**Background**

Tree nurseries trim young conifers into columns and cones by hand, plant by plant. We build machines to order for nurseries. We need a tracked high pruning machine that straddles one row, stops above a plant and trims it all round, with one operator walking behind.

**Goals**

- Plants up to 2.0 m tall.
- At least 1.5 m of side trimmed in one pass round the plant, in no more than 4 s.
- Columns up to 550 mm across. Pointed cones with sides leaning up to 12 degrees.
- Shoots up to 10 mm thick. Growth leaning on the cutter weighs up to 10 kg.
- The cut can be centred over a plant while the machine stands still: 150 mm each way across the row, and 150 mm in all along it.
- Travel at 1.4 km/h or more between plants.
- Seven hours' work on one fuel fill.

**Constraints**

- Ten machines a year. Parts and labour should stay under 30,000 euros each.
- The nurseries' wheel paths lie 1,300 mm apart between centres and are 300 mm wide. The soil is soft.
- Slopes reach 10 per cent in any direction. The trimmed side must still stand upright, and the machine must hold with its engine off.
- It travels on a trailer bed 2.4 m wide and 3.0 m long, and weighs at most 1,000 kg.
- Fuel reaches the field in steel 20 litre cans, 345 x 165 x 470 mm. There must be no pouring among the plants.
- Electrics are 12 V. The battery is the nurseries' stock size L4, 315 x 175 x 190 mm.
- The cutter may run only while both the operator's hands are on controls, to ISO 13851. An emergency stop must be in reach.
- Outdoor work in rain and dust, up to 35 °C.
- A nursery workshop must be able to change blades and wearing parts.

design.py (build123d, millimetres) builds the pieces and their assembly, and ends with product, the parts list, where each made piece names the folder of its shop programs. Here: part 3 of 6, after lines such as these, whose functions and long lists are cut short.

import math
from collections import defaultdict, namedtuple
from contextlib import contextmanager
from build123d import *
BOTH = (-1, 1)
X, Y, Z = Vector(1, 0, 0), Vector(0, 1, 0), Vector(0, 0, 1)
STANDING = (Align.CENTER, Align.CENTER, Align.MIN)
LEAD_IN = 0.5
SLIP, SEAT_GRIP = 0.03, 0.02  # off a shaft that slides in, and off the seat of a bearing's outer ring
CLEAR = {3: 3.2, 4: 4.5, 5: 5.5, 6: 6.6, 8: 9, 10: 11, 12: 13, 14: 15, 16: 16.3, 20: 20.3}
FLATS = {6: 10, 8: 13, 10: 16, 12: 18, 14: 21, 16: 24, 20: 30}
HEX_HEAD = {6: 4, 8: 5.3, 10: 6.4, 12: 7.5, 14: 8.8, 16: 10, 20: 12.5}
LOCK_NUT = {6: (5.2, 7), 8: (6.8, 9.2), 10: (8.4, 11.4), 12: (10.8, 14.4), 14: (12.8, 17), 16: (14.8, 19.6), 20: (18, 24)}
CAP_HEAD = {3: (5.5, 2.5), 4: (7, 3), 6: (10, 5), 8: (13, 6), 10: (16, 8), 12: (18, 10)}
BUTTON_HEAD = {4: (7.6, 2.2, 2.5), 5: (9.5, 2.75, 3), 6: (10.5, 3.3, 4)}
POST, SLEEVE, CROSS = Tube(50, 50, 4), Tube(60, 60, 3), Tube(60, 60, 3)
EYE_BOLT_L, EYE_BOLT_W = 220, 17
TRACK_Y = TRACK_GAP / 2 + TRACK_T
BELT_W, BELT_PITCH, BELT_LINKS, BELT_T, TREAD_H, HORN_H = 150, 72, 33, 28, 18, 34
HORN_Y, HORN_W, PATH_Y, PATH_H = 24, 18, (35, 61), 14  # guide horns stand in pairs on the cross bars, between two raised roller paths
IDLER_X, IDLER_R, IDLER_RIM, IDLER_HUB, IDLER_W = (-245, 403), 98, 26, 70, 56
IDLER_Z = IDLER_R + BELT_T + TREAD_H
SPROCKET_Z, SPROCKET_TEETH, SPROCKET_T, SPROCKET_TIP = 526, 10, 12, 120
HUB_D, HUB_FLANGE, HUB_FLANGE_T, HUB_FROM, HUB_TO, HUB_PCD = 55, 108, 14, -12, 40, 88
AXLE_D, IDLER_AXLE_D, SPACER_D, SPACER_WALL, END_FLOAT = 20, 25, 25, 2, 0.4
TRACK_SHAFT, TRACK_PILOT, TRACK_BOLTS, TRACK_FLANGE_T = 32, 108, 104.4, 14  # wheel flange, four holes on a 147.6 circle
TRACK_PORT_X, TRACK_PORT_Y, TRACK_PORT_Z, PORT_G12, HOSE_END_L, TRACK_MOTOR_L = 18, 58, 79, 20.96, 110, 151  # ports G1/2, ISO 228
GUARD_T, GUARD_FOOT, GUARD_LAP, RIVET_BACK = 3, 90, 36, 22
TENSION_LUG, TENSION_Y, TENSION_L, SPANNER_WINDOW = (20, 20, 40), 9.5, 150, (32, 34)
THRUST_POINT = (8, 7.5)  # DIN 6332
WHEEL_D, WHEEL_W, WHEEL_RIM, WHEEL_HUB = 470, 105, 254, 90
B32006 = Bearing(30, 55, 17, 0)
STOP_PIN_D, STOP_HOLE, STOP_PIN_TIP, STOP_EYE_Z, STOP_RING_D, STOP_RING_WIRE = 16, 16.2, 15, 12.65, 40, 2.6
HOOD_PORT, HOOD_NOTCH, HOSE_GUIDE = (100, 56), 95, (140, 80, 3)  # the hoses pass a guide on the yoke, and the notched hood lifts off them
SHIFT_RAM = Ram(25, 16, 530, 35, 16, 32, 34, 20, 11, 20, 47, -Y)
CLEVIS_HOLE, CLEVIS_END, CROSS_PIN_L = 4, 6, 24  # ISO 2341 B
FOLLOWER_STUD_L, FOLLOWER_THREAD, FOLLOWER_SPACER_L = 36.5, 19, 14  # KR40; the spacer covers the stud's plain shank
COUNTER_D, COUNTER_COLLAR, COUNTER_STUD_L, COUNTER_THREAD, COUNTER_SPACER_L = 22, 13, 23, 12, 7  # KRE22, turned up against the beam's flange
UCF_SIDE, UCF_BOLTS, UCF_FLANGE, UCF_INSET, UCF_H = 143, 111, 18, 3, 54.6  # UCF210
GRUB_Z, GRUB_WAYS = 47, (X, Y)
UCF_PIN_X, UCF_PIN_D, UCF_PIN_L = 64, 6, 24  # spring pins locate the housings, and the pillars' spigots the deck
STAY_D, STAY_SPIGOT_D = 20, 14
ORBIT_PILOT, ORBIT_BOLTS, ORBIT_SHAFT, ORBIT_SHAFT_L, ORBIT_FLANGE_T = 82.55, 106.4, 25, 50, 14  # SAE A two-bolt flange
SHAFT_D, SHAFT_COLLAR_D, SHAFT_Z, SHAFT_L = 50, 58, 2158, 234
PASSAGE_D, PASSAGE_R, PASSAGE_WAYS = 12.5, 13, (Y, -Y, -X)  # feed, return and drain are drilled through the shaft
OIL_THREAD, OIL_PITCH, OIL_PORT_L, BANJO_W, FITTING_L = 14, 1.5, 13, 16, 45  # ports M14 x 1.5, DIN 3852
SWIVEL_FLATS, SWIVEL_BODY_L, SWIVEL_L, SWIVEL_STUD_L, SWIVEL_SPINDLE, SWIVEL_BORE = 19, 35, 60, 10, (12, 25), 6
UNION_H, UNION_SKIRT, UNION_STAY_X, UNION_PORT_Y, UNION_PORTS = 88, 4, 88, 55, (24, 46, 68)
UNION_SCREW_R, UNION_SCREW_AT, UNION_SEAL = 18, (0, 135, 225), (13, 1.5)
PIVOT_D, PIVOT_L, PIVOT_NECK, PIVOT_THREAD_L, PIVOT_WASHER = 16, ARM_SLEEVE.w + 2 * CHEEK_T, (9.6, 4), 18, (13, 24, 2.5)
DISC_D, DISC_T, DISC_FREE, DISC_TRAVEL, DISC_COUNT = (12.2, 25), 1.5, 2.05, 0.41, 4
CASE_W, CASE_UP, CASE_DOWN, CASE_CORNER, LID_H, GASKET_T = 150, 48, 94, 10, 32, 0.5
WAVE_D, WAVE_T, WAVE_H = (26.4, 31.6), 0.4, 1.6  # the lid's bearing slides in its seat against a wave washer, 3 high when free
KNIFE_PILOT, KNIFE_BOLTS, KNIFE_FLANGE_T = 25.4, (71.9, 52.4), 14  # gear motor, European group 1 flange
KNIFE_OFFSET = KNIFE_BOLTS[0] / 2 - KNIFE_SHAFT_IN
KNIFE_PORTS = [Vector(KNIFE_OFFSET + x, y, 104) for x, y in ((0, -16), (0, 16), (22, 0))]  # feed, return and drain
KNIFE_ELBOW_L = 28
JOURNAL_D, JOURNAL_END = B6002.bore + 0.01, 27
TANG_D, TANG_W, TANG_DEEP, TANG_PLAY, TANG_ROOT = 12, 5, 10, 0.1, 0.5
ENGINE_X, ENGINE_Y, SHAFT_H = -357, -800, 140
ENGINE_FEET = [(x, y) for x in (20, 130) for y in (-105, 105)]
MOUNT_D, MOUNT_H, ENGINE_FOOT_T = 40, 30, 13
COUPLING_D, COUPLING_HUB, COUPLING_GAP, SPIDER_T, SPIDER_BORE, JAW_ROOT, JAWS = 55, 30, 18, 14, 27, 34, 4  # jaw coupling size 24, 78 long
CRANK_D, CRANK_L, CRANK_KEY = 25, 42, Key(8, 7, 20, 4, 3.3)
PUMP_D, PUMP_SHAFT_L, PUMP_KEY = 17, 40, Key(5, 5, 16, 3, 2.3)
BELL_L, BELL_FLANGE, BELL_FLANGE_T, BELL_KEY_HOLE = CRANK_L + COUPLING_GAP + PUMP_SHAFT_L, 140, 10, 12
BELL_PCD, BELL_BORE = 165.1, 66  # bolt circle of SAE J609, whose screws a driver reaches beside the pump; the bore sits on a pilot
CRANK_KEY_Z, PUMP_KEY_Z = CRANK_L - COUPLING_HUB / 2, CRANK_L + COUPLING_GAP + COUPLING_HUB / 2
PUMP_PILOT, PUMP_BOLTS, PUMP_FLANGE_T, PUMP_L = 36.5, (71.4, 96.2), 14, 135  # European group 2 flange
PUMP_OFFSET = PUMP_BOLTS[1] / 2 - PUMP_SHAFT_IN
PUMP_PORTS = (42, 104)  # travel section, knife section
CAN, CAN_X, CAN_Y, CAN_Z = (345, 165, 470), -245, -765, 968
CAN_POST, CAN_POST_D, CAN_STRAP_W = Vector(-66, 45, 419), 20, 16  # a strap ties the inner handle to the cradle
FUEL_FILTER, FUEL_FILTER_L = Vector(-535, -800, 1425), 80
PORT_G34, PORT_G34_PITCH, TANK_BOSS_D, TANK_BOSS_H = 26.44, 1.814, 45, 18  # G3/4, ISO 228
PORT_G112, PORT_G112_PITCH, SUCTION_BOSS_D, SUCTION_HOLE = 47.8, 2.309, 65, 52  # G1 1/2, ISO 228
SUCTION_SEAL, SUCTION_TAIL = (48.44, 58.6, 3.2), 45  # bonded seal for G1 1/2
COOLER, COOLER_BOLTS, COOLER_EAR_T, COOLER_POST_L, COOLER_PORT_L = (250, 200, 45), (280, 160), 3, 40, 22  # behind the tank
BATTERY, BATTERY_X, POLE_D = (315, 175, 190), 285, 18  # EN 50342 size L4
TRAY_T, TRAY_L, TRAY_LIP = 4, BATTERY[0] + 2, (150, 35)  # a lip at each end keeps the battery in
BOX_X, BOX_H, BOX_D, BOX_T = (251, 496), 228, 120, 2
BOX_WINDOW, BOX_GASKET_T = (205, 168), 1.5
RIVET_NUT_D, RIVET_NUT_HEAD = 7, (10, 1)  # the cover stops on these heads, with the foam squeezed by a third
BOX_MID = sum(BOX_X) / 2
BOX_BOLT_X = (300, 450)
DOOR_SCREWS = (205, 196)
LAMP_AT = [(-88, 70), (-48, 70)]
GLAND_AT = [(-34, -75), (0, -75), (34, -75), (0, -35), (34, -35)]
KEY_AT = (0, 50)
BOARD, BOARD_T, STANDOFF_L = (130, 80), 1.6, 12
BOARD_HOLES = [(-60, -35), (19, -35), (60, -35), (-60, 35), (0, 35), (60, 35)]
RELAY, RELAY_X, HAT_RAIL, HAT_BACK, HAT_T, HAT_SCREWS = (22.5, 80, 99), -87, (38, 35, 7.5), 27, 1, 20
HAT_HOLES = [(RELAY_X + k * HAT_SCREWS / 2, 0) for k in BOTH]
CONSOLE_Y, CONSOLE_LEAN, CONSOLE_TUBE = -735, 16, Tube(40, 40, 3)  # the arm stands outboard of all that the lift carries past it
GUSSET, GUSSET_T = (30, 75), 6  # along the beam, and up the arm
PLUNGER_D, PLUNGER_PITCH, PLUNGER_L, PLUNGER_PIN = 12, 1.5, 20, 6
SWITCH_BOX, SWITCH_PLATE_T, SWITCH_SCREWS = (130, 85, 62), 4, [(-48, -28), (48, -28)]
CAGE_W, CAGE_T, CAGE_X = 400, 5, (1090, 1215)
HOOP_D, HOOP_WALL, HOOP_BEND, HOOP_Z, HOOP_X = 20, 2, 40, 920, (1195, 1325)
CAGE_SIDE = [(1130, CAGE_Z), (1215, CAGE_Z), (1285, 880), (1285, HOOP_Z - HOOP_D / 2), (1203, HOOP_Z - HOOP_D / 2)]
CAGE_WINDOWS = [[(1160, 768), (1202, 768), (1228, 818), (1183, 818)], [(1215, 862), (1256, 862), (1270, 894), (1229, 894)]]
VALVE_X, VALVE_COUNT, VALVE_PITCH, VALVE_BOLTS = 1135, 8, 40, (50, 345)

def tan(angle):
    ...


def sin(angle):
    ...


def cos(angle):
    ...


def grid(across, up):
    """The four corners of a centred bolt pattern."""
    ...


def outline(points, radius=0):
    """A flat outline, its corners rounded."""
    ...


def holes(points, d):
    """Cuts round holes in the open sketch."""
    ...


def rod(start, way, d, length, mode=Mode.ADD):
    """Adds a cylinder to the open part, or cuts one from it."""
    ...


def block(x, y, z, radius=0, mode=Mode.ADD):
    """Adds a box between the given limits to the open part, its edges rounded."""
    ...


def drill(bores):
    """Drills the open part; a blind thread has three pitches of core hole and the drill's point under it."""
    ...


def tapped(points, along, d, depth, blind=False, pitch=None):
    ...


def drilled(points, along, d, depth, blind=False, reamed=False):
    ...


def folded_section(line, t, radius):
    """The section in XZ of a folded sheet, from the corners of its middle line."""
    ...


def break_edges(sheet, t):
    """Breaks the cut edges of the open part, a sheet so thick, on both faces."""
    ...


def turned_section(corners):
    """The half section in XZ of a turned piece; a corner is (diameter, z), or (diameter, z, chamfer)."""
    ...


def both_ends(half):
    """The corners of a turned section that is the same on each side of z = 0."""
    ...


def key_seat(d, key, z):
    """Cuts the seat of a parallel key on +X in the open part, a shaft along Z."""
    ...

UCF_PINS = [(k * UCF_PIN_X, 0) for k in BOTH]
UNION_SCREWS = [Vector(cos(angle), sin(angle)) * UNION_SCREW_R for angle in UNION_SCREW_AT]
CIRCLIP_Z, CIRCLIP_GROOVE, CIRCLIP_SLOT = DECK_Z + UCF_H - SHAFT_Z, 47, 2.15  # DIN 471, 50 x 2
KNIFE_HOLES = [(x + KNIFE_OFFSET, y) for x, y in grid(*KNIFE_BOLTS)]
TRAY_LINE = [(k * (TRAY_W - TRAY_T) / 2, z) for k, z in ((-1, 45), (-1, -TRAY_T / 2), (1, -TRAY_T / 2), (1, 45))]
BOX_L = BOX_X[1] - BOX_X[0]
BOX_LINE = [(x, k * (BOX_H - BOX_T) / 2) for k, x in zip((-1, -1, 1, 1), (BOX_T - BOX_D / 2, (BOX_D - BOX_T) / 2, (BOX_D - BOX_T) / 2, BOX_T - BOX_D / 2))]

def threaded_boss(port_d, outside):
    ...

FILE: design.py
def make_suction_boss():
    return threaded_boss(PORT_G112, SUCTION_BOSS_D)


def make_battery_tray(brushed=True):
    with BuildPart() as tray:
        extrude(folded_section(TRAY_LINE, TRAY_T, TRAY_T), amount=TRAY_L / 2, both=True)
        with GridLocations(1, TRAY_L / 2, 1, 2):  # drains
            Hole(10)
        if brushed:
            break_edges(tray, TRAY_T)
    return tray.part


def make_tray_lip():
    with BuildPart() as lip:
        with BuildSketch() as flat:
            Rectangle(*TRAY_LIP, align=(Align.CENTER, Align.MIN))
            fillet(flat.vertices().group_by(Axis.Y)[-1], 10)
        extrude(amount=TRAY_T / 2, both=True)
    return lip.part


def make_control_box():
    with BuildPart() as box:
        extrude(folded_section(BOX_LINE, BOX_T, BOX_T), amount=BOX_L / 2 - BOX_T, both=True)
        for x in BOX_BOLT_X:
            rod((0, BOX_MID - x, -BOX_H / 2), Z, CLEAR[8], BOX_T, Mode.SUBTRACT)
        for x, z in BOARD_HOLES:
            rod((BOX_D / 2, -x, z), -X, 4.2, BOX_T, Mode.SUBTRACT)
        for x, z in HAT_HOLES:
            rod((BOX_D / 2, -x, z), -X, RIVET_NUT_D, BOX_T, Mode.SUBTRACT)
    return box.part


def box_end(openings):
    with BuildPart() as end:
        with BuildSketch():
            with Locations((BOX_T / 4, 0)):
                Rectangle(BOX_D - 1.5 * BOX_T, BOX_H - BOX_T)
            for at in openings:
                holes([at], CLEAR[20])
        extrude(amount=BOX_T / 2, both=True)
    return end.part


def make_box_end():
    return box_end([])


def make_gland_plate():
    return box_end([*GLAND_AT, KEY_AT])


def box_rim(t, inset, hole):
    with BuildPart() as rim:
        with BuildSketch():
            RectangleRounded(BOX_L - 2 * inset, BOX_H - 2 * inset, 1 + inset)
            RectangleRounded(*BOX_WINDOW, 6, mode=Mode.SUBTRACT)
            holes(grid(*DOOR_SCREWS), hole)
        extrude(amount=t / 2, both=True)
    return rim.part


def make_box_frame():
    return box_rim(BOX_T, 0, RIVET_NUT_D)


def make_box_gasket():
    return box_rim(BOX_GASKET_T, 2, RIVET_NUT_HEAD[0] + 1)


def make_box_cover():
    with BuildPart() as door:
        with BuildSketch():
            RectangleRounded(BOX_L, BOX_H, 4)
            holes(grid(*DOOR_SCREWS), CLEAR[5])
            holes(LAMP_AT, CLEAR[16])
        extrude(amount=BOX_T / 2, both=True)
    return door.part


def make_relay_board():
    with BuildPart() as board:
        with BuildSketch():
            Rectangle(*BOARD)
            holes(BOARD_HOLES, CLEAR[3])
        extrude(amount=BOARD_T)
    return board.part


# ---------------------------------------------------------------- Console
HOOP_HALF = (CAGE_W + CAGE_T) / 2


def make_switch_plate():
    with BuildPart() as plate:
        with BuildSketch():
            RectangleRounded(*SWITCH_BOX[:2], 6)
            holes(SWITCH_SCREWS, CLEAR[4])
        extrude(amount=SWITCH_PLATE_T / 2, both=True)
    return plate.part


def make_console_gusset():
    """Its corner, which is clipped for the mitre's weld, lies at the origin."""
    along, up = Vector(GUSSET[0], 0), Vector(-sin(CONSOLE_LEAN), cos(CONSOLE_LEAN)) * GUSSET[1]
    with BuildPart() as gusset:
        extrude(outline([along.normalized() * GUSSET_T, along, along + Y * GUSSET_T, up + X * GUSSET_T, up, up.normalized() * GUSSET_T]),
                amount=GUSSET_T / 2, both=True)
    return gusset.part


def make_valve_plate(brushed=True):
    with BuildPart() as plate:
        with BuildSketch():
            with Locations((sum(CAGE_X) / 2 - VALVE_X, 0)):
                RectangleRounded(CAGE_X[1] - CAGE_X[0], CAGE_W, 3)
            holes(grid(*VALVE_BOLTS), CLEAR[8])
        extrude(amount=CAGE_T / 2, both=True)
        if brushed:
            break_edges(plate, CAGE_T)
    return plate.part


def make_cage_side():
    with BuildPart() as side:
        with BuildSketch():
            add(outline(CAGE_SIDE, 3))
            for window in CAGE_WINDOWS:
                add(outline(window, 6), mode=Mode.SUBTRACT)
        extrude(amount=CAGE_T / 2, both=True)
    return side.part


def make_console_hoop():
    with BuildPart() as hoop:
        with BuildLine():
            FilletPolyline((HOOP_X[0], -HOOP_HALF), (HOOP_X[1], -HOOP_HALF), (HOOP_X[1], HOOP_HALF), (HOOP_X[0], HOOP_HALF), radius=HOOP_BEND)
        with BuildSketch(Plane((HOOP_X[0], -HOOP_HALF, 0), z_dir=X)):
            Circle(HOOP_D / 2)
            Circle(HOOP_D / 2 - HOOP_WALL, mode=Mode.SUBTRACT)
        sweep()
    return hoop.part


HOOP_BAR = (30, 5, CAGE_W)


def make_hoop_bar():
    with BuildPart() as bar:
        Box(*HOOP_BAR)
    return bar.part


# ---------------------------------------------------------------- Standard parts
def hexagon(flats, z0, z1, mode=Mode.ADD):
    """Adds a hexagon prism to the open part, or cuts a socket in it."""
    with BuildSketch(Plane.XY.offset(z0)) as flat:
        RegularPolygon(flats / 2, 6, major_radius=False)
    extrude(flat.sketch, amount=z1 - z0, mode=mode)


def make_hex_bolt(d, length):
    with BuildPart() as bolt:
        hexagon(FLATS[d], 0, HEX_HEAD[d])
        rod((0, 0, 0), -Z, d, length)
    return bolt.part


def make_cap_screw(d, length):
    with BuildPart() as screw:
        rod((0, 0, 0), Z, CAP_HEAD[d][0], d)
        rod((0, 0, 0), -Z, d, length)
        hexagon(CAP_HEAD[d][1], 0.45 * d, d, Mode.SUBTRACT)
    return screw.part


def make_button_screw(d, length):
    head, high, key = BUTTON_HEAD[d]
    with BuildPart() as screw:
        rod((0, 0, 0), Z, head, high)
        fillet(screw.edges().sort_by(Axis.Z)[-1], high - 0.5)
        rod((0, 0, 0), -Z, d, length)
        hexagon(key, 0.4 * high, high, Mode.SUBTRACT)
    return screw.part


def make_set_screw(d, length):
    with BuildPart() as screw:
        rod((0, 0, 0), -Z, d, length)
        hexagon(d / 2, -d / 2, 0, Mode.SUBTRACT)
    return screw.part


def make_tension_screw():
    point, point_l = THRUST_POINT
    with BuildPart() as screw:
        revolve(turned_section([(0, -TENSION_L), (point, -TENSION_L, 1), (point, point_l - TENSION_L), (10, point_l - TENSION_L, LEAD_IN), (10, 0, LEAD_IN),
                                (0, 0)]), Axis.Z)
        hexagon(5, -6, 0, Mode.SUBTRACT)
    return screw.part


def make_nut(d, flats, high, collar=0):
    with BuildPart() as nut:
        hexagon(flats, 0, high)
        if collar:
            with Locations((0, 0, high)):
                Cone(0.47 * flats, 0.4 * flats, collar - high, align=STANDING)
        Hole(d / 2)
    return nut.part


def make_lock_nut(d):
    return make_nut(d, FLATS[d], *LOCK_NUT[d])


def make_rivet():
    with BuildPart() as rivet:
        rod((0, 0, 3), -Z, 8.7, 2 * GUARD_T + 6)
        fillet(rivet.edges().filter_by(GeomType.CIRCLE), 2.9)
        rod((0, 0, 0), -Z, 10, 2 * GUARD_T, Mode.SUBTRACT)
        rod((0, 0, 0), -Z, 5, 2 * GUARD_T)
    return rivet.part


def make_ring(bore, outside, width):
    with BuildPart() as ring:
        Cylinder(outside / 2, width, align=STANDING)
        if bore:
            Hole(bore / 2)
    return ring.part


def raceway(bearing, play):
    land, rib = (bearing.ring + 2 * (high + play) for high in (0, 0.8))
    low, high = bearing.width / 4 - play, 3 * bearing.width / 4 + play
    return [(land, 0), (land, low), (rib, low), (rib, high), (land, high), (land, bearing.width)]

def make_inner_ring(bearing):
    with BuildPart() as ring:
        revolve(turned_section([(bearing.bore, 0, 0.4), *raceway(bearing, 0), (bearing.bore, bearing.width, 0.4)]), Axis.Z)
    return ring.part


def make_outer_ring(bearing):
    with BuildPart() as ring:
        revolve(turned_section([(bearing.outside, 0), *raceway(bearing, 0.05), (bearing.outside, bearing.width)]), Axis.Z)
    return ring.part


def make_taper_cup():
    with BuildPart() as cup:
        revolve(turned_section([(44, 0), (B32006.outside, 0, 1), (B32006.outside, 13), (51, 13)]), Axis.Z)
    return cup.part


def make_taper_cone():
    with BuildPart() as cone:
        revolve(turned_section([(B32006.bore, 0.5), (44.2, 0.5), (50.9, 13), (44, 15), (44, B32006.width), (B32006.bore, B32006.width, 1)]), Axis.Z)
    return cone.part


def make_flange_housing():
    with BuildPart() as housing:
        with BuildSketch():
            RectangleRounded(UCF_SIDE, UCF_SIDE, (UCF_SIDE - UCF_BOLTS) / 2)
            holes(grid(UCF_BOLTS, UCF_BOLTS), 16)
            holes(UCF_PINS, UCF_PIN_D)
        extrude(amount=UCF_FLANGE)
        with Locations((0, 0, UCF_FLANGE)):
            Cone(55.5, 51.5, 22, align=STANDING)
        rod((0, 0, 30), -Y, 7, 62)  # grease nipple
        Hole(62.6 / 2)
    return housing.part


def make_flange_insert():
    with BuildPart() as insert:
        rod((0, 0, UCF_INSET), Z, 62.5, UCF_H - UCF_INSET)
        Hole(SHAFT_D / 2)
        for way in GRUB_WAYS:
            rod((0, 0, GRUB_Z), way, 8, SHAFT_D, Mode.SUBTRACT)
    return insert.part


def make_rivet_nut():
    """Closed at its end; drawn without the bulge that setting raises"""
    head, high = RIVET_NUT_HEAD
    with BuildPart() as nut:
        revolve(turned_section([(0, -18), (RIVET_NUT_D, -18, 1), (RIVET_NUT_D, 0), (head, 0), (head, high), (5, high), (5, -16), (0, -16)]), Axis.Z)
    return nut.part


def make_standoff():
    with BuildPart() as standoff:
        rod((0, 0, 0), Z, 4.2, STANDOFF_L)  # it holds by a hexagon head and a groove that clinch flush into the sheet; neither is drawn
        rod((0, 0, STANDOFF_L), -Z, 3, 5, Mode.SUBTRACT)
    return standoff.part


def make_key(key):
    with BuildPart() as part:
        with BuildSketch():
            SlotOverall(key.length, key.w)
        extrude(amount=key.h)
    return part.part


def make_circlip():
    with BuildPart() as ring:
        with BuildSketch():
            with Locations((0, 1)):
                Circle(CIRCLIP_GROOVE / 2 + 4.5)
            holes([(0, 0)], CIRCLIP_GROOVE)
            Rectangle(8, SHAFT_D, align=(Align.CENTER, Align.MAX), mode=Mode.SUBTRACT)
        extrude(amount=2)
    return ring.part


def make_tube_plug(tube):
    with BuildPart() as plug:
        with BuildSketch():
            RectangleRounded(tube.w, tube.h, 2 * tube.wall)
        extrude(amount=4)
        with BuildSketch():
            RectangleRounded(tube.w - 2 * tube.wall, tube.h - 2 * tube.wall, tube.wall)
            RectangleRounded(tube.w - 2 * tube.wall - 4, tube.h - 2 * tube.wall - 4, 1, mode=Mode.SUBTRACT)
        extrude(amount=-16)
    return plug.part


def make_hoop_plug():
    bore = HOOP_D - 2 * HOOP_WALL  # the plugs' ribs are oversize as sold, and are drawn as the tube bends them back
    with BuildPart() as plug:
        revolve(turned_section([(0, -13), (bore - 2.4, -13, 1), (bore - 2.4, 0), (HOOP_D, 0), (HOOP_D, 4, 2), (0, 4)]), Axis.Z)
        for z in (-4, -7, -10):
            rod((0, 0, z), Z, bore, 0.9)
    return plug.part


def make_grease_nipple():
    with BuildPart() as nipple:
        hexagon(7, 0, 3)
        revolve(turned_section([(0, -5.5), (6, -5.5), (6, 3), (4, 5), (6.5, 7), (4, 10), (0, 10)]), Axis.Z)
    return nipple.part


def make_plunger_body():
    with BuildPart() as body:
        hexagon(14, 0, 7)
        rod((0, 0, 0), -Z, PLUNGER_D, PLUNGER_L)
        Hole(PLUNGER_PIN / 2 + 0.05)
    return body.part


def make_plunger_knob():
    tip = -PLUNGER_L - PLUNGER_PIN
    with BuildPart() as knob:
        revolve(turned_section([(0, tip), (PLUNGER_PIN, tip, 0.5), (PLUNGER_PIN, 7), (14, 7), (14, 18), (25, 24), (25, 31, 2), (0, 31)]), Axis.Z)
    return knob.part


def make_eye_bolt():
    """DIN 444 B; the eye's bore lies along Z, the shank along X."""
    with BuildPart() as bolt:
        Cylinder(16, EYE_BOLT_W)
        rod((0, 0, 0), X, 16, EYE_BOLT_L)
        Hole(16.1 / 2)
    return bolt.part


def make_clevis_pin(length):
    with BuildPart() as pin:
        revolve(turned_section([(0, -length), (SHIFT_RAM.pin, -length, 1.5), (SHIFT_RAM.pin, 0), (25, 0), (25, 4.5, 1.6), (0, 4.5)]), Axis.Z)
        rod((0, -SHIFT_RAM.pin / 2, CLEVIS_END - length), Y, CLEVIS_HOLE, SHIFT_RAM.pin, Mode.SUBTRACT)
    return pin.part


def make_spring_pin(d, length):
    with BuildPart() as pin:
        revolve(turned_section([(0.6 * d, 0), (d, 0, d / 10), (d, length, d / 10), (0.6 * d, length)]), Axis.Z)
        block((-0.06 * d, 0.06 * d), (-d, 0), (0, length), mode=Mode.SUBTRACT)
    return pin.part


def make_pivot_screw():
    """Its shoulder ends on z = 0."""
    d, (neck, neck_l), top = PIVOT_D - SLIP, PIVOT_NECK, PIVOT_L + 10
    with BuildPart() as screw:
        revolve(turned_section([(0, -PIVOT_THREAD_L), (12, -PIVOT_THREAD_L, 1), (12, -neck_l), (neck, -neck_l), (neck, 0), (d, 0, LEAD_IN), (d, PIVOT_L),
                                (24, PIVOT_L), (24, top, 1), (0, top)]), Axis.Z)
        hexagon(8, top - 6.6, top, Mode.SUBTRACT)
    return screw.part


def make_disc_spring():
    """As fitted; its outer edge stands on z = 0."""
    (bore, outside), cone = DISC_D, DISC_FREE - DISC_TRAVEL - DISC_T
    with BuildPart() as disc:
        revolve(turned_section([(outside, 0), (outside, DISC_T), (bore, cone + DISC_T), (bore, cone)]), Axis.Z)
    return disc.part


def make_stop_pin():
    """Its shoulder seats on z = 0, and a sprung ball behind the tube keeps it in."""
    tip = -CROSS.w - STOP_PIN_TIP
    with BuildPart() as pin:
        revolve(turned_section([(0, tip), (STOP_PIN_D, tip, 2.4), (STOP_PIN_D, 0), (22, 0), (22, 4), (STOP_PIN_D, 4), (STOP_PIN_D, 16, 0.8), (0, 16)]),
                Axis.Z)
        with Locations((0, 0, 4)), PolarLocations(3.5, 2):
            Box(STOP_PIN_D, STOP_PIN_D, STOP_PIN_D, align=(Align.MIN, Align.CENTER, Align.MIN), mode=Mode.SUBTRACT)
        rod((-STOP_PIN_D / 2, 0, STOP_EYE_Z), X, 3.7, STOP_PIN_D, Mode.SUBTRACT)
        with Locations((STOP_PIN_D / 2 - 1.8, 0, -CROSS.w - 3)):
            Sphere(3)
    return pin.part


def make_stop_pin_ring():
    r = (STOP_RING_D - STOP_RING_WIRE) / 2
    with BuildPart() as ring:
        with Locations(Plane((0, 0, STOP_EYE_Z + r), z_dir=Y).location):
            Torus(r, STOP_RING_WIRE / 2)
    return ring.part


def make_wave_washer():
    rise = (WAVE_H - WAVE_T) / 2
    rims = [Spline(*[(d / 2 * cos(a), d / 2 * sin(a), rise + rise * cos(3 * a)) for a in range(0, 360, 10)], periodic=True).edge() for d in WAVE_D]
    with BuildPart() as washer:
        extrude(Face.make_surface_from_curves(*rims), amount=WAVE_T, dir=Z)
    return washer.part


def make_o_ring(bore, cord):
    with BuildPart() as ring:
        Torus((bore + cord) / 2, cord / 2)
    return ring.part


def make_threaded_rod(d, length):
    with BuildPart() as stud:
        rod((0, 0, 0), -Z, d, length)
    return stud.part


def make_follower_stud():
    end = -FOLLOWER_STUD_L
    with BuildPart() as stud:
        revolve(turned_section([(0, end), (18, end, 1), (18, 0), (32, 0), (32, 1.1), (24, 1.1), (24, 21.3), (32, 21.3), (32, 22.6), (0, 22.6)]), Axis.Z)
        hexagon(8, end, end + 6.5, Mode.SUBTRACT)
    return stud.part


def make_counter_stud():
    """Its collar is 0.5 mm eccentric, and is drawn on the axis"""
    end = -COUNTER_STUD_L
    with BuildPart() as stud:
        revolve(turned_section([(0, end), (10, end, 0.6), (10, -10), (COUNTER_COLLAR - SLIP, -10), (COUNTER_COLLAR - SLIP, 0), (17.5, 0), (17.5, 0.5),
                                (14, 0.5), (14, 12.7), (17.5, 12.7), (17.5, 13.2), (0, 13.2)]), Axis.Z)
        hexagon(5, 9, 13.2, Mode.SUBTRACT)
    return stud.part


# ---------------------------------------------------------------- Bought running gear, its insides
def belt_path():
    """The wheels' centres in the order of travel, with the direction in degrees in which the belt leaves each."""
    centres = [Vector(0, SPROCKET_Z), Vector(IDLER_X[0], IDLER_Z), Vector(IDLER_X[1], IDLER_Z)]
    runs = [b - a for a, b in zip(centres, centres[1:] + centres[:1])]
    return [(centre, math.degrees(math.atan2(run.Y, run.X)), run.length) for centre, run in zip(centres, runs)]


def belt_station(link):
    """The place on the belt's inner face so many links after it leaves the sprocket; its Y points inward."""
    path, pitch_r = belt_path(), SPROCKET_TEETH * BELT_PITCH / (2 * math.pi)
    left = link % BELT_LINKS / BELT_LINKS * (sum(run for *_, run in path) + SPROCKET_TEETH * BELT_PITCH)
    for (centre, heading, run), (next_centre, next_heading, _) in zip(path, path[1:] + path[:1]):
        if left <= run:
            return Location(centre, heading) * Pos(left, -IDLER_R)
        wrap = math.radians((next_heading - heading) % 360) * pitch_r
        if left <= run + wrap:
            return Location(next_centre, heading + math.degrees((left - run) / pitch_r)) * Pos(0, -IDLER_R)
        left -= run + wrap


def make_rubber_track():
    with BuildPart() as horn:
        extrude(outline([(-25, -6), (25, -6), (17, HORN_H), (-17, HORN_H)]), amount=HORN_W / 2, both=True)
    with BuildPart() as lug:
        extrude(outline([(-21, 4 - BELT_T), (-14, 1 - BELT_T - TREAD_H), (-4, -BELT_T - TREAD_H),
                         (4, -BELT_T - TREAD_H), (14, 1 - BELT_T - TREAD_H), (21, 4 - BELT_T)]), amount=BELT_W / 4 - 6, both=True)
    with BuildPart() as belt:
        triangle = outline([centre for centre, *_ in belt_path()])
        with BuildSketch():
            offset(triangle, IDLER_R + BELT_T)
            offset(triangle, IDLER_R, mode=Mode.SUBTRACT)
        extrude(amount=BELT_W / 2, both=True)
        for side in BOTH:
            with BuildSketch(Plane.XY.offset(side * sum(PATH_Y) / 2)):
                offset(triangle, IDLER_R + 1)
                offset(triangle, IDLER_R - PATH_H, mode=Mode.SUBTRACT)
            extrude(amount=(PATH_Y[1] - PATH_Y[0]) / 2, both=True)
        with Locations(*[belt_station(k) for k in range(BELT_LINKS)]):
            Box(BELT_PITCH / 2, 2 * BELT_T + 4, 18, mode=Mode.SUBTRACT)  # for the sprocket's teeth
        with Locations(*[belt_station(k + 0.5) * Pos(0, 0, side * HORN_Y) for k in range(BELT_LINKS) for side in BOTH]):
            add(horn.part)
        with Locations(*[belt_station(k + 0.5) * Pos(0, 0, side * (BELT_W / 4 + 5)) for k in range(BELT_LINKS) for side in BOTH]):
            add(lug.part)
    return belt.part


def make_wheel_rim():
    half = [(52, WHEEL_HUB / 2 - 1), (52, 2), (WHEEL_RIM - 5, 2), (WHEEL_RIM - 5, 40), (WHEEL_RIM + 22, 40), (WHEEL_RIM + 22, 37), (WHEEL_RIM, 37)]
    bore = [(47, WHEEL_HUB / 2 - 1), (47, WHEEL_HUB / 2 - 15), (43, WHEEL_HUB / 2 - 15)]
    with BuildPart() as rim:
        revolve(turned_section([*bore[::-1], *half, *[(d, -z) for d, z in half[::-1] + bore]]), Axis.Z)
    return rim.part


def make_wheel_bearings():
    with BuildPart() as bearings:
        Cylinder(SPACER_D / 2, WHEEL_HUB)
        with Locations(*[(0, 0, k * (WHEEL_HUB / 2 - 8)) for k in BOTH]):
            Cylinder(47 / 2 - 0.03, 14)
        Hole(AXLE_D / 2)
    return bearings.part


def make_tyre():
    middle, tall = (WHEEL_D + WHEEL_RIM) / 4, (WHEEL_D - WHEEL_RIM) / 2
    with BuildPart() as tyre:
        with BuildSketch(Plane.XZ):
            with Locations((middle, 0)):
                RectangleRounded(tall, WHEEL_W, 48)
            with Locations((WHEEL_RIM / 2 + 9, 0)):
                Rectangle(18, 74)
            with Locations((middle, 0)):
                RectangleRounded(tall - 22, WHEEL_W - 14, 40, mode=Mode.SUBTRACT)
            with Locations((WHEEL_RIM / 2 + 9, 0)):
                Rectangle(20, 40, mode=Mode.SUBTRACT)
            with Locations(*[(WHEEL_D / 2 - 0.5 * k * k, 7 * k) for k in (-5, -3, -1, 1, 3, 5)]):
                Rectangle(9, 4, mode=Mode.SUBTRACT)  # grooves between the ribs
        revolve(axis=Axis.Z)
    return tyre.part


# ---------------------------------------------------------------- Bought hydraulics, their insides
def ram_ports(ram):
    return ram.neck + ram.base + 4, ram.closed - ram.neck - 12 - ram.gland


def ram_eye(ram, x):
    rod((x, -ram.eye_w / 2, 0), Y, ram.eye, ram.eye_w)
    rod((x, -ram.eye_w / 2, 0), Y, ram.pin + 0.2, ram.eye_w, Mode.SUBTRACT)


def make_barrel(ram):
    """The rear pin lies along Y at the origin, and the rod points to +X."""
    front = ram.closed - ram.neck - 12
    with BuildPart() as barrel:
        rod((ram.neck, 0, 0), X, ram.tube, front - ram.neck)
        chamfer(barrel.edges().filter_by(GeomType.CIRCLE), 2)
        for x in ram_ports(ram):
            rod((x, 0, 0), ram.ports, 21, ram.tube / 2 + 10)
            rod(X * x + ram.ports * (ram.tube / 2 + 10), -ram.ports, 13.2, 12, Mode.SUBTRACT)  # G1/4
        rod((ram.neck + ram.base, 0, 0), X, ram.bore, front - ram.gland - ram.neck - ram.base, Mode.SUBTRACT)
        rod((front, 0, 0), -X, ram.rod + 0.1, ram.gland, Mode.SUBTRACT)
        rod((0, 0, 0), X, ram.rod, ram.neck)
        ram_eye(ram, 0)
    return barrel.part


def make_piston_rod(ram):
    with BuildPart() as piston:
        rod((ram.neck + ram.base, 0, 0), X, ram.bore - 0.1, ram.piston)
        rod((ram.neck + ram.base, 0, 0), X, ram.rod, ram.closed - ram.neck - ram.base)
        ram_eye(ram, ram.closed)
    return piston.part


def make_holding_valve():
    """Its banjo bolt points to -Z."""
    with BuildPart() as valve:
        block((-18, 70), (-16, 16), (6, 42), 2)
        rod((0, 0, 0), Z, 19, 6)
        rod((0, 0, 0), -Z, 13.2, 10)
        hexagon(19, 42, 50)
        for x in (30, 56):
            rod((x, 0, 42), Z, 14, 22)
    return valve.part


def make_track_motor():
    """The flange seats on z = 0 and the shaft points to -Z; the ports face +Y."""
    with BuildPart() as motor:
        with BuildSketch():
            RectangleRounded(128, 128, 12)
            holes(grid(TRACK_BOLTS, TRACK_BOLTS), 13.5)
        extrude(amount=TRACK_FLANGE_T)
        revolve(turned_section([(0, HUB_TO + 2 - TRACK_Y), (80, HUB_TO + 2 - TRACK_Y, 4), (80, -8), (TRACK_PILOT, -8, 1), (TRACK_PILOT, 1), (100, 1),
                                (100, 58), (96, 58),
                                (96, 61), (100, 61), (100, 100), (0, 100)]), Axis.Z)
        revolve(turned_section([(0, 100), (112, 100, 2), (112, 145, 6), (40, 145), (40, TRACK_MOTOR_L, 2), (0, TRACK_MOTOR_L)]),
                Axis.Z)  # disc brake
        block((-36, 36), (20, TRACK_PORT_Y), (62, 96), 3)
        for k in BOTH:
            rod((k * TRACK_PORT_X, TRACK_PORT_Y, TRACK_PORT_Z), -Y, PORT_G12, 15, Mode.SUBTRACT)
        with Locations((0, 0, 145)), PolarLocations(34, 7):
            Cylinder(6.5, 6, align=STANDING)
        rod((0, 0, 30), -Z, TRACK_SHAFT + 8.1, 100, Mode.SUBTRACT)
    return motor.part


def make_motor_plug():
    with BuildPart() as plug:
        revolve(turned_section([(0, 0), (32, 0), (32, 5, 1), (0, 5)]), Axis.Z)
        hexagon(12, 1, 5, Mode.SUBTRACT)
    return plug.part


def make_track_hose_end():
    with BuildPart() as fitting:
        revolve(turned_section([(10, -12), (PORT_G12, -12, 1), (PORT_G12, 1), (16, 1), (16, HOSE_END_L - 40), (23, HOSE_END_L - 40, 2), (23, HOSE_END_L, 1),
                                (10, HOSE_END_L)]), Axis.Z)
        hexagon(27, 0, 9)
        hexagon(24, 20, 38)  # swivel nut
    return fitting.part


def make_motor_shaft(d, shoulder, end, key, key_z, screw):
    """The output shaft of an orbital motor, with its key seat and the thread in its end."""
    with BuildPart() as shaft:
        rod((0, 0, 30), -Z, d + 8, 30 - shoulder)
        rod((0, 0, shoulder), -Z, d - SLIP, shoulder - end)
        key_seat(d, key, key_z)
        rod((0, 0, end), Z, screw, 24, Mode.SUBTRACT)
    return shaft.part


def make_orbit_motor():
    with BuildPart() as motor:
        with BuildSketch():
            add(outline([(0, -82), (54, 0), (0, 82), (-54, 0)], 18))
            holes([(0, k * ORBIT_BOLTS / 2) for k in BOTH], 13.5)
        extrude(amount=ORBIT_FLANGE_T)
        revolve(turned_section([(0, -6), (ORBIT_PILOT, -6, 1), (ORBIT_PILOT, 1), (78, 1), (78, 90), (86, 90), (86, 138, 5), (0, 138)]), Axis.Z)
        block((-52, 0), (-34, 34), (45, 88), 3)
        for y in (-18, 18):
            rod((-52, y, 67), -X, 20, 30)
        rod((0, 0, 30), -Z, ORBIT_SHAFT + 8.1, 40, Mode.SUBTRACT)
    return motor.part


def make_union_rotor():
    """Its skirt centres on the shaft's end, and an O-ring seals each passage there."""
    bore, cord = UNION_SEAL
    with BuildPart() as rotor:
        revolve(turned_section([(0, 0), (SHAFT_D, 0), (SHAFT_D, -UNION_SKIRT, LEAD_IN), (60, -UNION_SKIRT), (60, 5.9), (SHAFT_D, 5.9),
                                (SHAFT_D, UNION_H - 3.9), (60, UNION_H - 3.9), (60, UNION_H), (0, UNION_H)]), Axis.Z)
        for way, z in zip(PASSAGE_WAYS, UNION_PORTS):
            rod(way * PASSAGE_R, Z, bore + 2 * cord, 0.8 * cord, Mode.SUBTRACT)
            rod(way * PASSAGE_R, Z, 8, z, Mode.SUBTRACT)
        drill(drilled(UNION_SCREWS, Z, CLEAR[6], UNION_H))
    return rotor.part


def make_union_body():
    with BuildPart() as body:
        rod((0, 0, 6), Z, 80, UNION_H - 10)
        block((0, UNION_STAY_X + 18), (-18, 18), (6, 12))  # torque arm
        for z in UNION_PORTS:
            rod((0, 0, z), Y, 19, UNION_PORT_Y)
        rod((0, 0, 0), Z, SHAFT_D + 0.1, UNION_H, Mode.SUBTRACT)
        with BuildSketch(Pos(UNION_STAY_X, 0)):
            SlotCenterToCenter(4, STAY_D + 0.2)
        extrude(amount=14, mode=Mode.SUBTRACT)
    return body.part


BANJO_OUTLET = Vector(FITTING_L, 0, BANJO_W / 2)


def make_banjo():
    """Its outlet faces +X."""
    with BuildPart() as banjo:
        rod((0, 0, 0), Z, 24, BANJO_W)
        rod((0, 0, BANJO_W / 2), X, 11, FITTING_L)
        rod(BANJO_OUTLET, -X, 20, 24)
        rod(BANJO_OUTLET, -X, OIL_THREAD, OIL_PORT_L, Mode.SUBTRACT)
        rod(BANJO_OUTLET, -X, SWIVEL_BORE, FITTING_L, Mode.SUBTRACT)
        Hole(OIL_THREAD / 2 + 0.1)
    return banjo.part


def make_banjo_bolt():
    with BuildPart() as bolt:
        rod((0, 0, 0), Z, 20, 7)
        rod((0, 0, 0), -Z, OIL_THREAD, BANJO_W + 10)
        hexagon(8, 1, 7, Mode.SUBTRACT)
        rod((0, 0, -BANJO_W - 10), Z, 8, BANJO_W + 6, Mode.SUBTRACT)
        rod((-OIL_THREAD, 0, -BANJO_W / 2), X, 5, 2 * OIL_THREAD, Mode.SUBTRACT)
    return bolt.part


def make_oil_swivel_body():
    """It seats on z = 0; its balls and seal aren't drawn"""
    d, deep = SWIVEL_SPINDLE
    with BuildPart() as body:
        hexagon(SWIVEL_FLATS, 0, SWIVEL_BODY_L)
        rod((0, 0, 0), -Z, OIL_THREAD, SWIVEL_STUD_L)
        rod((0, 0, SWIVEL_BODY_L), -Z, d + SLIP, deep, Mode.SUBTRACT)
        Hole(SWIVEL_BORE / 2)
    return body.part


def make_oil_swivel_spindle():
    """It ends in the hose's ferrule."""
    (d, deep), neck = SWIVEL_SPINDLE, SWIVEL_BODY_L + 1
    with BuildPart() as spindle:
        revolve(turned_section([(SWIVEL_BORE, SWIVEL_BODY_L - deep), (d, SWIVEL_BODY_L - deep, LEAD_IN), (d, neck), (18, neck, 1), (18, SWIVEL_L, 1),
                                (SWIVEL_BORE, SWIVEL_L)]), Axis.Z)
    return spindle.part


def make_hose_stud(d, flats):
    with BuildPart() as stud:
        hexagon(flats, 0, 8)
        rod((0, 0, 0), -Z, d, 10)
        rod((0, 0, 0), Z, 15, FITTING_L)
        Hole(2.5)
    return stud.part


def make_knife_motor():
    with BuildPart() as motor:
        with BuildSketch():
            with Locations((KNIFE_OFFSET, 0)):
                RectangleRounded(KNIFE_BOLTS[0] + 16, KNIFE_BOLTS[1] + 16, 8)
            holes(KNIFE_HOLES, CLEAR[6])
        extrude(amount=KNIFE_FLANGE_T)
        with BuildSketch(Pos(KNIFE_OFFSET, 0)):
            RectangleRounded(72, 64, 28)
        extrude(amount=92)
        rod((0, 0, 0), -Z, KNIFE_PILOT - 0.05, 4)
        for elbow, d in zip(KNIFE_PORTS, (17, 17, 11)):
            rod((elbow.X, elbow.Y, 90), Z, d + 3, 26)
            rod(elbow, X, d, KNIFE_ELBOW_L)
        rod((0, 0, 30), -Z, TANG_D + 0.1, 34, Mode.SUBTRACT)
    return motor.part


def make_knife_motor_shaft():
    shoulder = JOURNAL_END - LID_H + 2 * TANG_ROOT
    with BuildPart() as shaft:
        rod((0, 0, 30), -Z, TANG_D, 30 - shoulder + TANG_DEEP)
        with Locations((0, 0, shoulder)), PolarLocations(TANG_W / 2, 2, start_angle=90):
            Box(TANG_D, 2 * TANG_D, TANG_DEEP, align=(Align.MIN, Align.CENTER, Align.MAX), mode=Mode.SUBTRACT)
    return shaft.part


VALVE_Y = [(k - (VALVE_COUNT - 1) / 2) * VALVE_PITCH for k in range(VALVE_COUNT)]
NEAR_TRACK, NEAR_LIFT, SIDE_SHIFT, LONG_SHIFT, ORBIT, KNIFE, FAR_LIFT, FAR_TRACK = VALVE_Y
SPOOL_SWITCH = Vector(-62, ORBIT, 96)  # its gland; the orbit's spool trips it either way, before any oil flows
LEVER_AT, LEVER_L, LEVER_RISE = (72, 45), 92, 14
LEVER_WAY = Vector(cos(LEVER_RISE), 0, sin(LEVER_RISE))


def make_valve_bank():
    half = VALVE_COUNT * VALVE_PITCH / 2
    with BuildPart() as bank:
        block((-36, 36), (-half - 24, half + 24), (0, 62))
        for y in VALVE_Y:
            block((-42, 42), (y - 19, y + 19), (2, 72), 3)
            block((40, LEVER_AT[0] + 10), (y - 15, y + 15), (18, 60), 4)  # lever cap
            rod((-42, y, 36), -X, 26, 34)  # spring cap
            for x in (-20, 20):
                rod((x, y, 72), Z, 17, 26)
            rod((LEVER_AT[0], y, LEVER_AT[1]), LEVER_WAY, 10, 20, Mode.SUBTRACT)
        block((-80, -44), (SPOOL_SWITCH.Y - 15, SPOOL_SWITCH.Y + 15), (20, SPOOL_SWITCH.Z - 16), 3)
        rod(SPOOL_SWITCH, -Z, 15, 18)
        for side in BOTH:  # two inlets and the return, and the coils of the dump valve and the knife valve
            for x in (-20, 20) if side < 0 else (-20,):
                rod((x, side * (half + 12), 62), Z, 20, 36)
            rod((-36, side * (half + 12), 30), -X, 23, 62)
        drill(tapped([(*p, 0) for p in grid(*VALVE_BOLTS)], Z, 8, 18))
    return bank.part


def make_lever_knob():
    with BuildPart() as knob:
        Cone(9, 13, 42, align=STANDING)
        fillet(knob.edges().sort_by(Axis.Z)[-1], 9)
        rod((0, 0, 0), Z, 10, 15, Mode.SUBTRACT)
    return knob.part


def make_breather():
    with BuildPart() as breather:
        hexagon(32, 0, 10)
        revolve(turned_section([(0, -14), (PORT_G34, -14), (PORT_G34, 1), (22, 1), (22, 98), (46, 98, 2), (46, 124, 5), (0, 124)]), Axis.Z)
    return breather.part


def make_port_plug():
    with BuildPart() as plug:
        hexagon(32, 0, 8)
        rod((0, 0, 0), -Z, PORT_G34, 14)
        rod((0, 0, 8), -Z, 22, 2, Mode.SUBTRACT)
    return plug.part


def make_return_filter():
    with BuildPart() as housing:
        hexagon(32, 0, 10)
        revolve(turned_section([(0, -170), (22, -170), (22, -14), (PORT_G34, -14), (PORT_G34, 10), (76, 10, 3), (76, 75, 8), (0, 75)]), Axis.Z)
        rod((0, 0, 26), -Y, 22, 62)
    return housing.part


def make_suction_strainer():
    with BuildPart() as strainer:
        hexagon(55, 0, 12)
        revolve(turned_section([(0, -165), (43, -165, 2), (43, -14), (PORT_G112, -14), (PORT_G112, 1),
                                (28, 1), (28, SUCTION_TAIL), (0, SUCTION_TAIL)]), Axis.Z)
        rod((0, 0, SUCTION_TAIL), -Z, 24, SUCTION_TAIL, Mode.SUBTRACT)
        rod((0, 0, 0), -Z, 41, 162, Mode.SUBTRACT)
    return strainer.part


def make_oil_cooler():
    """Its ears seat on z = 0; the oil comes in at -X and leaves at +Y."""
    long, high, deep = COOLER[0] / 2, COOLER[1] / 2, COOLER[2]
    with BuildPart() as cooler:
        block((-long, long), (-high, high), (0, deep), 3)
        with BuildSketch():
            with GridLocations(1, COOLER_BOLTS[1], 1, 2):
                SlotCenterToCenter(COOLER_BOLTS[0], 26)
            holes(grid(*COOLER_BOLTS), CLEAR[8])
        extrude(amount=COOLER_EAR_T)
        rod((0, 0, deep), Z, 190, 35)
        with Locations((0, 0, deep + 35)), PolarLocations(66, 16):
            Box(44, 14, 30, mode=Mode.SUBTRACT)  # the fan's grille
        rod((0, 0, deep), Z, 76, 55)
        rod((-long, 0, deep / 2), -X, 26, COOLER_PORT_L)
        rod((0, high, deep / 2), Y, 26, COOLER_PORT_L)
    return cooler.part


# ---------------------------------------------------------------- Bought power unit, its insides
BELL_BOLTS = [(BELL_PCD / 2 * cos(a), BELL_PCD / 2 * sin(a)) for a in range(45, 360, 90)]
OIL_FILLER = Vector(124, -110, 100)
PUMP_HOLES = [(x, y - PUMP_OFFSET) for x, y in grid(*PUMP_BOLTS)]


def make_engine():
    """Its foot stands on z = 0 and its drive face lies at x = 0."""
    with BuildPart() as engine:
        block((0, 150), (-86, 86), (8, 240), 14)
        block((4, 146), (-120, 120), (0, ENGINE_FOOT_T))
        block((30, 125), (-48, 48), (230, 350))
        for z in range(250, 345, 12):  # cooling fins
            block((14, 142), (-68, 68), (z, z + 4))
        block((20, 140), (-66, 66), (346, 392), 8)
        block((34, 126), (-46, 46), (380, 432), 16)  # rocker cover
        rod((130, -25, 368), X, 42, 74)  # intake
        for z in (50, 85, 190):  # ribs of the crankcase
            block((10, 140), (-92, 92), (z, z + 6))
        block((25, 85), (-116, -80), (110, 180), 6)  # injection pump with the fuel solenoid
        rod((55, -102, 178), Z, 20, 46)
        rod((55, -102, 220), Z, 7, 155)
        rod((55, -106, 372), Y, 14, 45)
        rod(OIL_FILLER, Y, 36, 30)
        block((188, 204), (-96, 46), (312, 424), 4)  # base of the air cleaner
        rod((112, -80, 160), -Y, 22, 28)  # oil pressure switch
        rod((18, 112, 200), X, 72, 130)  # starter
        rod((80, 60, 368), Y, 34, 30)  # exhaust stub
        rod((0, 0, SHAFT_H), -X, BELL_BORE - SLIP, 4)
        rod((-4, 0, SHAFT_H), X, CRANK_D + 0.1, 64, Mode.SUBTRACT)
        drill(drilled([(*p, 0) for p in ENGINE_FEET], Z, CLEAR[8], ENGINE_FOOT_T) + tapped([(0, y, SHAFT_H + z) for y, z in BELL_BOLTS], X, 8, 20))
    return engine.part


def make_fan_cowl():
    with BuildPart() as cowl:
        with BuildSketch(Plane.YZ.offset(150)) as section:
            with Locations((0, SHAFT_H)):
                Circle(142)
            with Locations((0, 225)):
                RectangleRounded(190, 160, 35)
        extrude(amount=88)
        fillet(cowl.edges().group_by(Axis.X)[-1], 20)
        with BuildSketch(Plane.YZ.offset(158)):  # the seam between cowl and back plate
            add(section.sketch_local)
            add(offset(section.sketch_local, -4, mode=Mode.PRIVATE), mode=Mode.SUBTRACT)
        extrude(amount=4, mode=Mode.SUBTRACT)
    return cowl.part


def make_oil_filler_cap():
    with BuildPart() as cap:
        rod(OIL_FILLER, -Y, 32, 10)
        with Locations(OIL_FILLER - Y * 15):
            Box(6, 12, 28)
    return cap.part


def make_recoil_starter():
    with BuildPart() as starter:
        Cone(100, 86, 66, align=STANDING)
        fillet(starter.edges().sort_by(Axis.Z)[-1], 14)
        with Locations((0, 0, 28)), PolarLocations(96, 20):
            Box(20, 9, 34, mode=Mode.SUBTRACT)  # air slots
    return starter.part


def make_air_cleaner():
    with BuildPart() as cleaner:
        block((204, 284), (-100, 50), (306, 430), 16)
        rod((284, -25, 368), X, 24, 10)
    return cleaner.part


def make_silencer():
    with BuildPart() as silencer:
        block((-10, 170), (90, 165), (300, 420), 28)
        with BuildLine():  # the tailpipe blows outward and up, clear of frame and hoses
            FilletPolyline((0, 128, 380), (-70, 128, 380), (-170, -60, 450), radius=45)
        with BuildSketch(Plane((0, 128, 380), z_dir=X)):
            Circle(15)
            Circle(13.5, mode=Mode.SUBTRACT)
        sweep()
    return silencer.part


def make_engine_mount():
    with BuildPart() as mount:
        rod((0, 0, 0), Z, MOUNT_D, MOUNT_H)
        rod((0, 0, 0), -Z, 8, 23)
        rod((0, 0, MOUNT_H), -Z, 8, 8, Mode.SUBTRACT)
    return mount.part


def make_bell_housing():
    """Its Y points down; a key reaches the pump hub's set screw from there."""
    with BuildPart() as bell:
        with BuildSketch():
            RectangleRounded(BELL_FLANGE, BELL_FLANGE, 12)
        extrude(amount=BELL_FLANGE_T)
        revolve(turned_section([(0, BELL_FLANGE_T), (104, BELL_FLANGE_T), (80, BELL_L - 16), (0, BELL_L - 16)]), Axis.Z)
        with BuildSketch(Pos(0, -PUMP_OFFSET, BELL_L)):
            RectangleRounded(PUMP_BOLTS[0] + 18, PUMP_BOLTS[1] + 18, 9)
        extrude(amount=-18)
        rod((0, 0, 0), Z, BELL_BORE, BELL_L - 8, Mode.SUBTRACT)
        chamfer(bell.faces().sort_by(Axis.Z)[0].inner_wires()[0].edges(), LEAD_IN)
        rod((0, 0, PUMP_KEY_Z), Y, BELL_KEY_HOLE, BELL_PCD / 2, Mode.SUBTRACT)
        Hole(PUMP_PILOT / 2)
        drill(drilled([(*p, 0) for p in BELL_BOLTS], Z, CLEAR[8], BELL_FLANGE_T) + tapped([(*p, BELL_L) for p in PUMP_HOLES], -Z, 8, 18))
    return bell.part


def make_pump():
    with BuildPart() as pump:
        with BuildSketch(Pos(0, -PUMP_OFFSET)):
            RectangleRounded(PUMP_BOLTS[0] + 18, PUMP_BOLTS[1] + 18, 9)
            holes(grid(*PUMP_BOLTS), CLEAR[8])
        extrude(amount=PUMP_FLANGE_T)
        for start, end, high, wide in ((PUMP_FLANGE_T, 66, 98, 78), (67, 82, 98, 78), (83, 123, 80, 72), (124, PUMP_L, 80, 72)):  # bodies and covers
            with BuildSketch(Pos(0, -PUMP_OFFSET, start)):
                SlotOverall(high, wide, rotation=90)
            extrude(amount=end - start)
        for z in PUMP_PORTS:
            rod((0, -PUMP_OFFSET, z), -X, 22, 56)
        rod((0, -PUMP_OFFSET, PUMP_PORTS[0]), X, 28, 56)  # common inlet
        rod((0, -PUMP_OFFSET, 0), Z, 70, PUMP_L - 5)
        for x, y in grid(40, 40):  # tie bolts
            rod((x, y - PUMP_OFFSET, PUMP_L), Z, 13, 6)
        rod((0, 0, 0), -Z, PUMP_PILOT - 0.05, 5)
        rod((0, 0, 30), -Z, PUMP_D + 0.1, 35, Mode.SUBTRACT)
    return pump.part


def coupling_jaws(count):
    """The section of so many jaws, each as wide as a leg of the spider."""
    half = COUPLING_D * tan(45 / JAWS)
    with BuildSketch() as flat:
        wedge = outline([(0, 0), (COUPLING_D, -half), (COUPLING_D, half)])
        with PolarLocations(0, count, start_angle=90 / JAWS):
            add(wedge)
        Circle(COUPLING_D / 2, mode=Mode.INTERSECT)
        holes([(0, 0)], JAW_ROOT)
    return flat.sketch


def make_coupling_hub(d, key):
    """Its jaws stand on z = 0, where the shaft ends."""
    with BuildPart() as hub:
        revolve(turned_section([(d, -COUPLING_HUB, LEAD_IN), (COUPLING_D, -COUPLING_HUB, 1), (COUPLING_D, 0), (d, 0)]), Axis.Z)
        extrude(coupling_jaws(JAWS), amount=(COUPLING_GAP + SPIDER_T) / 2)
        block((0, d / 2 + key.in_hub), (-key.w / 2, key.w / 2), (-COUPLING_HUB, 0), mode=Mode.SUBTRACT)
        rod((0, 0, -COUPLING_HUB / 2), -X, 5, COUPLING_D, Mode.SUBTRACT)
    return hub.part


def make_coupling_spider():
    with BuildPart() as spider:
        with BuildSketch():
            Circle(COUPLING_D / 2 - 0.5)
            add(coupling_jaws(2 * JAWS), mode=Mode.SUBTRACT)
            holes([(0, 0)], SPIDER_BORE)
        extrude(amount=SPIDER_T / 2, both=True)
        with PolarLocations((COUPLING_D + JAW_ROOT) / 4, JAWS):
            Cylinder(2, COUPLING_GAP)  # pips keep the hubs apart
    return spider.part


def make_keyed_shaft(d, start, end, key, key_z):
    with BuildPart() as shaft:
        rod((0, 0, start), Z, d - SLIP, end - start)
        key_seat(d, key, key_z)
    return shaft.part


def make_jerry_can():
    long, wide, high = CAN[0] / 2, CAN[1] / 2, CAN[2]
    with BuildPart() as can:
        extrude(Plane.XZ * outline([(-long, 0), (long, 0), (long, high - 8), (95, high - 8), (55, high - 62), (-85, high - 62), (-long, high - 100)], 26),
                amount=wide, both=True)
        fillet(can.edges().group_by(Axis.Y)[0] + can.edges().group_by(Axis.Y)[-1], 20)
        for y in (-CAN_POST.Y, 0, CAN_POST.Y):  # three handles
            rod((-70, y, high - 30), (1, 0, 0.04), 18, 175)
            rod((CAN_POST.X, y, high - 70), Z, CAN_POST_D, 51)
        spout = Plane((-122, 0, high - 92), x_dir=Y, z_dir=(-sin(23), 0, cos(23)))
        rod(spout.origin, spout.z_dir, 56, 62)
        with Locations(spout.offset(48).location):  # the cap's rim, and the arms of its clamp
            Cylinder(32, 10, align=STANDING)
            with GridLocations(62, 1, 2, 1):
                Box(8, 22, 26)
        for side in BOTH:  # the sunk seam between the halves, and the crease across each
            block(sorted((side * long, side * (long - 3))), (-4, 4), (26, high - 125), mode=Mode.SUBTRACT)
            block((30 - long, long - 30), sorted((side * wide, side * (wide - 1.5))), (high / 2 + 14, high / 2 + 20), mode=Mode.SUBTRACT)
        for side in BOTH:  # the pressed cross
            with BuildSketch(Plane.XZ.offset(side * wide)):
                with Locations((0, 190)):
                    RectangleRounded(104, 144, 14)
                for x, z in grid(2, 2):
                    with Locations((x * 85, 190 + z * 100)):
                        SlotOverall(125, 16, rotation=x * z * 42)
                with Locations((0, 190)):
                    RectangleRounded(72, 112, 6, mode=Mode.SUBTRACT)
            extrude(amount=5, both=True, mode=Mode.SUBTRACT)
    return can.part


def make_fuel_filter():
    with BuildPart() as bowl:
        revolve(turned_section(both_ends([(32, 22, 3), (12, 25), (12, FUEL_FILTER_L / 2), (6, FUEL_FILTER_L / 2)])), Axis.Z)
    return bowl.part

# ---------------------------------------------------------------- Bought electrics and straps
def battery_pole(side):
    return Vector(side * (BATTERY[0] / 2 - 28), BATTERY[1] / 2 - 28, BATTERY[2] - 22)


def make_battery():
    long, wide, high = BATTERY[0] / 2, BATTERY[1] / 2, BATTERY[2]
    with BuildPart() as battery:
        block((-long, long), (-wide, wide), (0, high), 4)
        for side in BOTH:  # the poles stand in recesses
            with Locations((side * long, wide, high)):
                Box(110, 110, 44, mode=Mode.SUBTRACT)
            rod(battery_pole(side), Z, POLE_D, 18)
    return battery.part


def make_feed_fuse():
    with BuildPart() as holder:
        block((-9, 9), (-9, 12), (0, 5))
        block((-20, 20), (10, 32), (0, 30), 3)
        Hole(CLEAR[6] / 2)
    return holder.part


def make_pole_clamp(fused=False):
    """The cable leaves along +Y."""
    with BuildPart() as clamp:
        rod((0, 0, 0), Z, 28, 14)
        block((0, 26), (-7, 7), (0, 14))
        rod((0, 0, 7), Y, 12, 34)
        block((0, 26), (-1, 1), (0, 14), mode=Mode.SUBTRACT)
        rod((20, -11, 7), Y, 6, 22)
        if fused:
            block((-13, 13), (12, 34), (0, 34), 3)
        Hole(POLE_D / 2)
    return clamp.part


def make_hood_grommet():
    t = HOSE_GUIDE[2]
    with BuildPart() as grommet:
        for lip, z, thick in ((0, -t / 2, t), (8, t / 2, 1.5), (8, -t / 2, -1.5)):
            with BuildSketch(Plane.XY.offset(z)):
                SlotOverall(HOOD_PORT[0] + lip, HOOD_PORT[1] + lip)
                SlotOverall(HOOD_PORT[0] - 4, HOOD_PORT[1] - 4, mode=Mode.SUBTRACT)
            extrude(amount=thick)
    return grommet.part


def make_strap(points, width):
    """A closed band round the given corners, which are in XY."""
    with BuildPart() as strap:
        with BuildSketch():
            offset(outline(points), 1.5)
            add(outline(points), mode=Mode.SUBTRACT)
        extrude(amount=width / 2, both=True)
    return strap.part


BUTTONS_X, SWITCH_GLANDS, SWITCH_LID_H = (-32, 32), (-27, 0, 27), 12


def make_switch_box():
    with BuildPart() as box:
        with BuildSketch():
            RectangleRounded(*SWITCH_BOX[:2], 6)
        extrude(amount=SWITCH_BOX[2] - SWITCH_LID_H)
        chamfer(box.edges().group_by(Axis.Z)[-1], 1)
        for y in SWITCH_GLANDS:
            rod((SWITCH_BOX[0] / 2, y, 24), X, 22, 22)
        drill(tapped([(*p, 0) for p in SWITCH_SCREWS], Z, 4, 10) + drilled([(x, 0, SWITCH_BOX[2]) for x in BUTTONS_X], -Z, 22, 30))
    return box.part


def make_switch_box_lid():
    """Its face lies on z = 0, with a sunk screw in each corner."""
    with BuildPart() as lid:
        with BuildSketch():
            RectangleRounded(*SWITCH_BOX[:2], 6)
        extrude(amount=-SWITCH_LID_H)
        fillet(lid.edges().group_by(Axis.Z)[-1], 3)
        with GridLocations(SWITCH_BOX[0] - 18, SWITCH_BOX[1] - 18, 2, 2):
            Cylinder(4, 3, mode=Mode.SUBTRACT)
            Box(6, 1.2, 6, mode=Mode.SUBTRACT)
        drill(drilled([(x, 0, 0) for x in BUTTONS_X], -Z, 22, SWITCH_LID_H))
    return lid.part


def button(head):
    with BuildPart() as unit:
        revolve(turned_section([(0, -30), (22, -30), (22, 0), *head]), Axis.Z)
    return unit.part


def make_stop_button():
    return button([(28, 0), (28, 22), (40, 22), (40, 32, 3), (0, 32)])


def make_start_button():
    """Its cap lies sunk in a shroud, where only a finger reaches it."""
    return button([(32, 0), (32, 20, 1), (26, 20), (26, 8), (24, 8), (24, 11), (0, 11)])


def make_hat_rail():
    (long, wide, high), web = HAT_RAIL, (HAT_BACK - HAT_T) / 2
    half = [(web, HAT_T / 2), (web, high - HAT_T / 2), (wide / 2, high - HAT_T / 2)]
    with BuildPart() as rail:
        extrude(folded_section([*[(-x, z) for x, z in half[::-1]], *half], HAT_T, 0.5), amount=long / 2, both=True)
        with GridLocations(1, HAT_SCREWS, 1, 2):
            Hole(CLEAR[5] / 2)
    return rail.part


def make_two_hand_relay():
    """It lies on the rail's flanges at z = 0, and its sprung foot hooks behind them; the terminals face both ways along X."""
    (wide, high, deep), foot = RELAY, 4
    with BuildPart() as relay:
        block((-high / 2, high / 2), (-wide / 2, wide / 2), (-foot, deep - foot))
        with Locations((0, 0, deep - foot)), GridLocations(high, 1, 2, 1):
            Box(30, wide, 30, mode=Mode.SUBTRACT)
        for across, down in ((HAT_RAIL[1] + 0.1, HAT_T), (HAT_RAIL[1] - 1.4, foot)):
            Box(across, wide, down, align=(Align.CENTER, Align.CENTER, Align.MAX), mode=Mode.SUBTRACT)
    return relay.part


def make_pilot_lamp():
    with BuildPart() as lamp:
        revolve(turned_section([(0, -30), (16, -30), (16, 0), (22, 0), (22, 8, 4), (0, 8)]), Axis.Z)
    return lamp.part


def make_key_switch():
    with BuildPart() as switch:
        revolve(turned_section([(0, -38), (18, -38), (18, -14), (20, -14), (20, 0), (28, 0), (28, 8, 2), (0, 8)]), Axis.Z)
        block((-11, 11), (-1.5, 1.5), (8, 34))
    return switch.part


def make_cable_gland():
    with BuildPart() as gland:
        hexagon(24, 0, 6)
        revolve(turned_section([(0, -9), (20, -9), (20, 8), (24, 8), (24, 26, 5), (0, 26)]), Axis.Z)
        Hole(5.5)
    return gland.part


# ================================================================ Where each copy goes, what joins it, and in which order
places, bodies = defaultdict(list), defaultdict(list)
joins, joints, stops, loops, couples, drives, wheels, order = [], [], [], [], [], [], [], []
benches = [order]
SIDES = {-1: "near", 1: "far"}
YOKES = {-1: "Front yoke plate", 1: "Yoke plate"}
OIL_LOCK = {"brake": True}  # a cylinder is held by the oil that a closed spool or a holding valve shuts in


def at(x, y=None, z=None, up=Z, along=None):
    """The place whose Z is up and whose X is along."""
    along = along if along is not None else Y if abs(Vector(up).X) > 0.9 else X if abs(Vector(up).X) < 0.01 else Vector(up).cross(Z)
    return Plane(x if y is None else (x, y, z), x_dir=along, z_dir=up).location


def new(piece, body, place):
    """Enters a copy and gives its name."""
    places[piece].append(place)
    bodies[body].append(f"{piece}-{len(places[piece])}")
    return bodies[body][-1]


def step(names, way=None, travel=100, **how):
    benches[-1].append({"put": list(names), **({"from": list(way), "travel": travel} if way is not None else {}), **how})
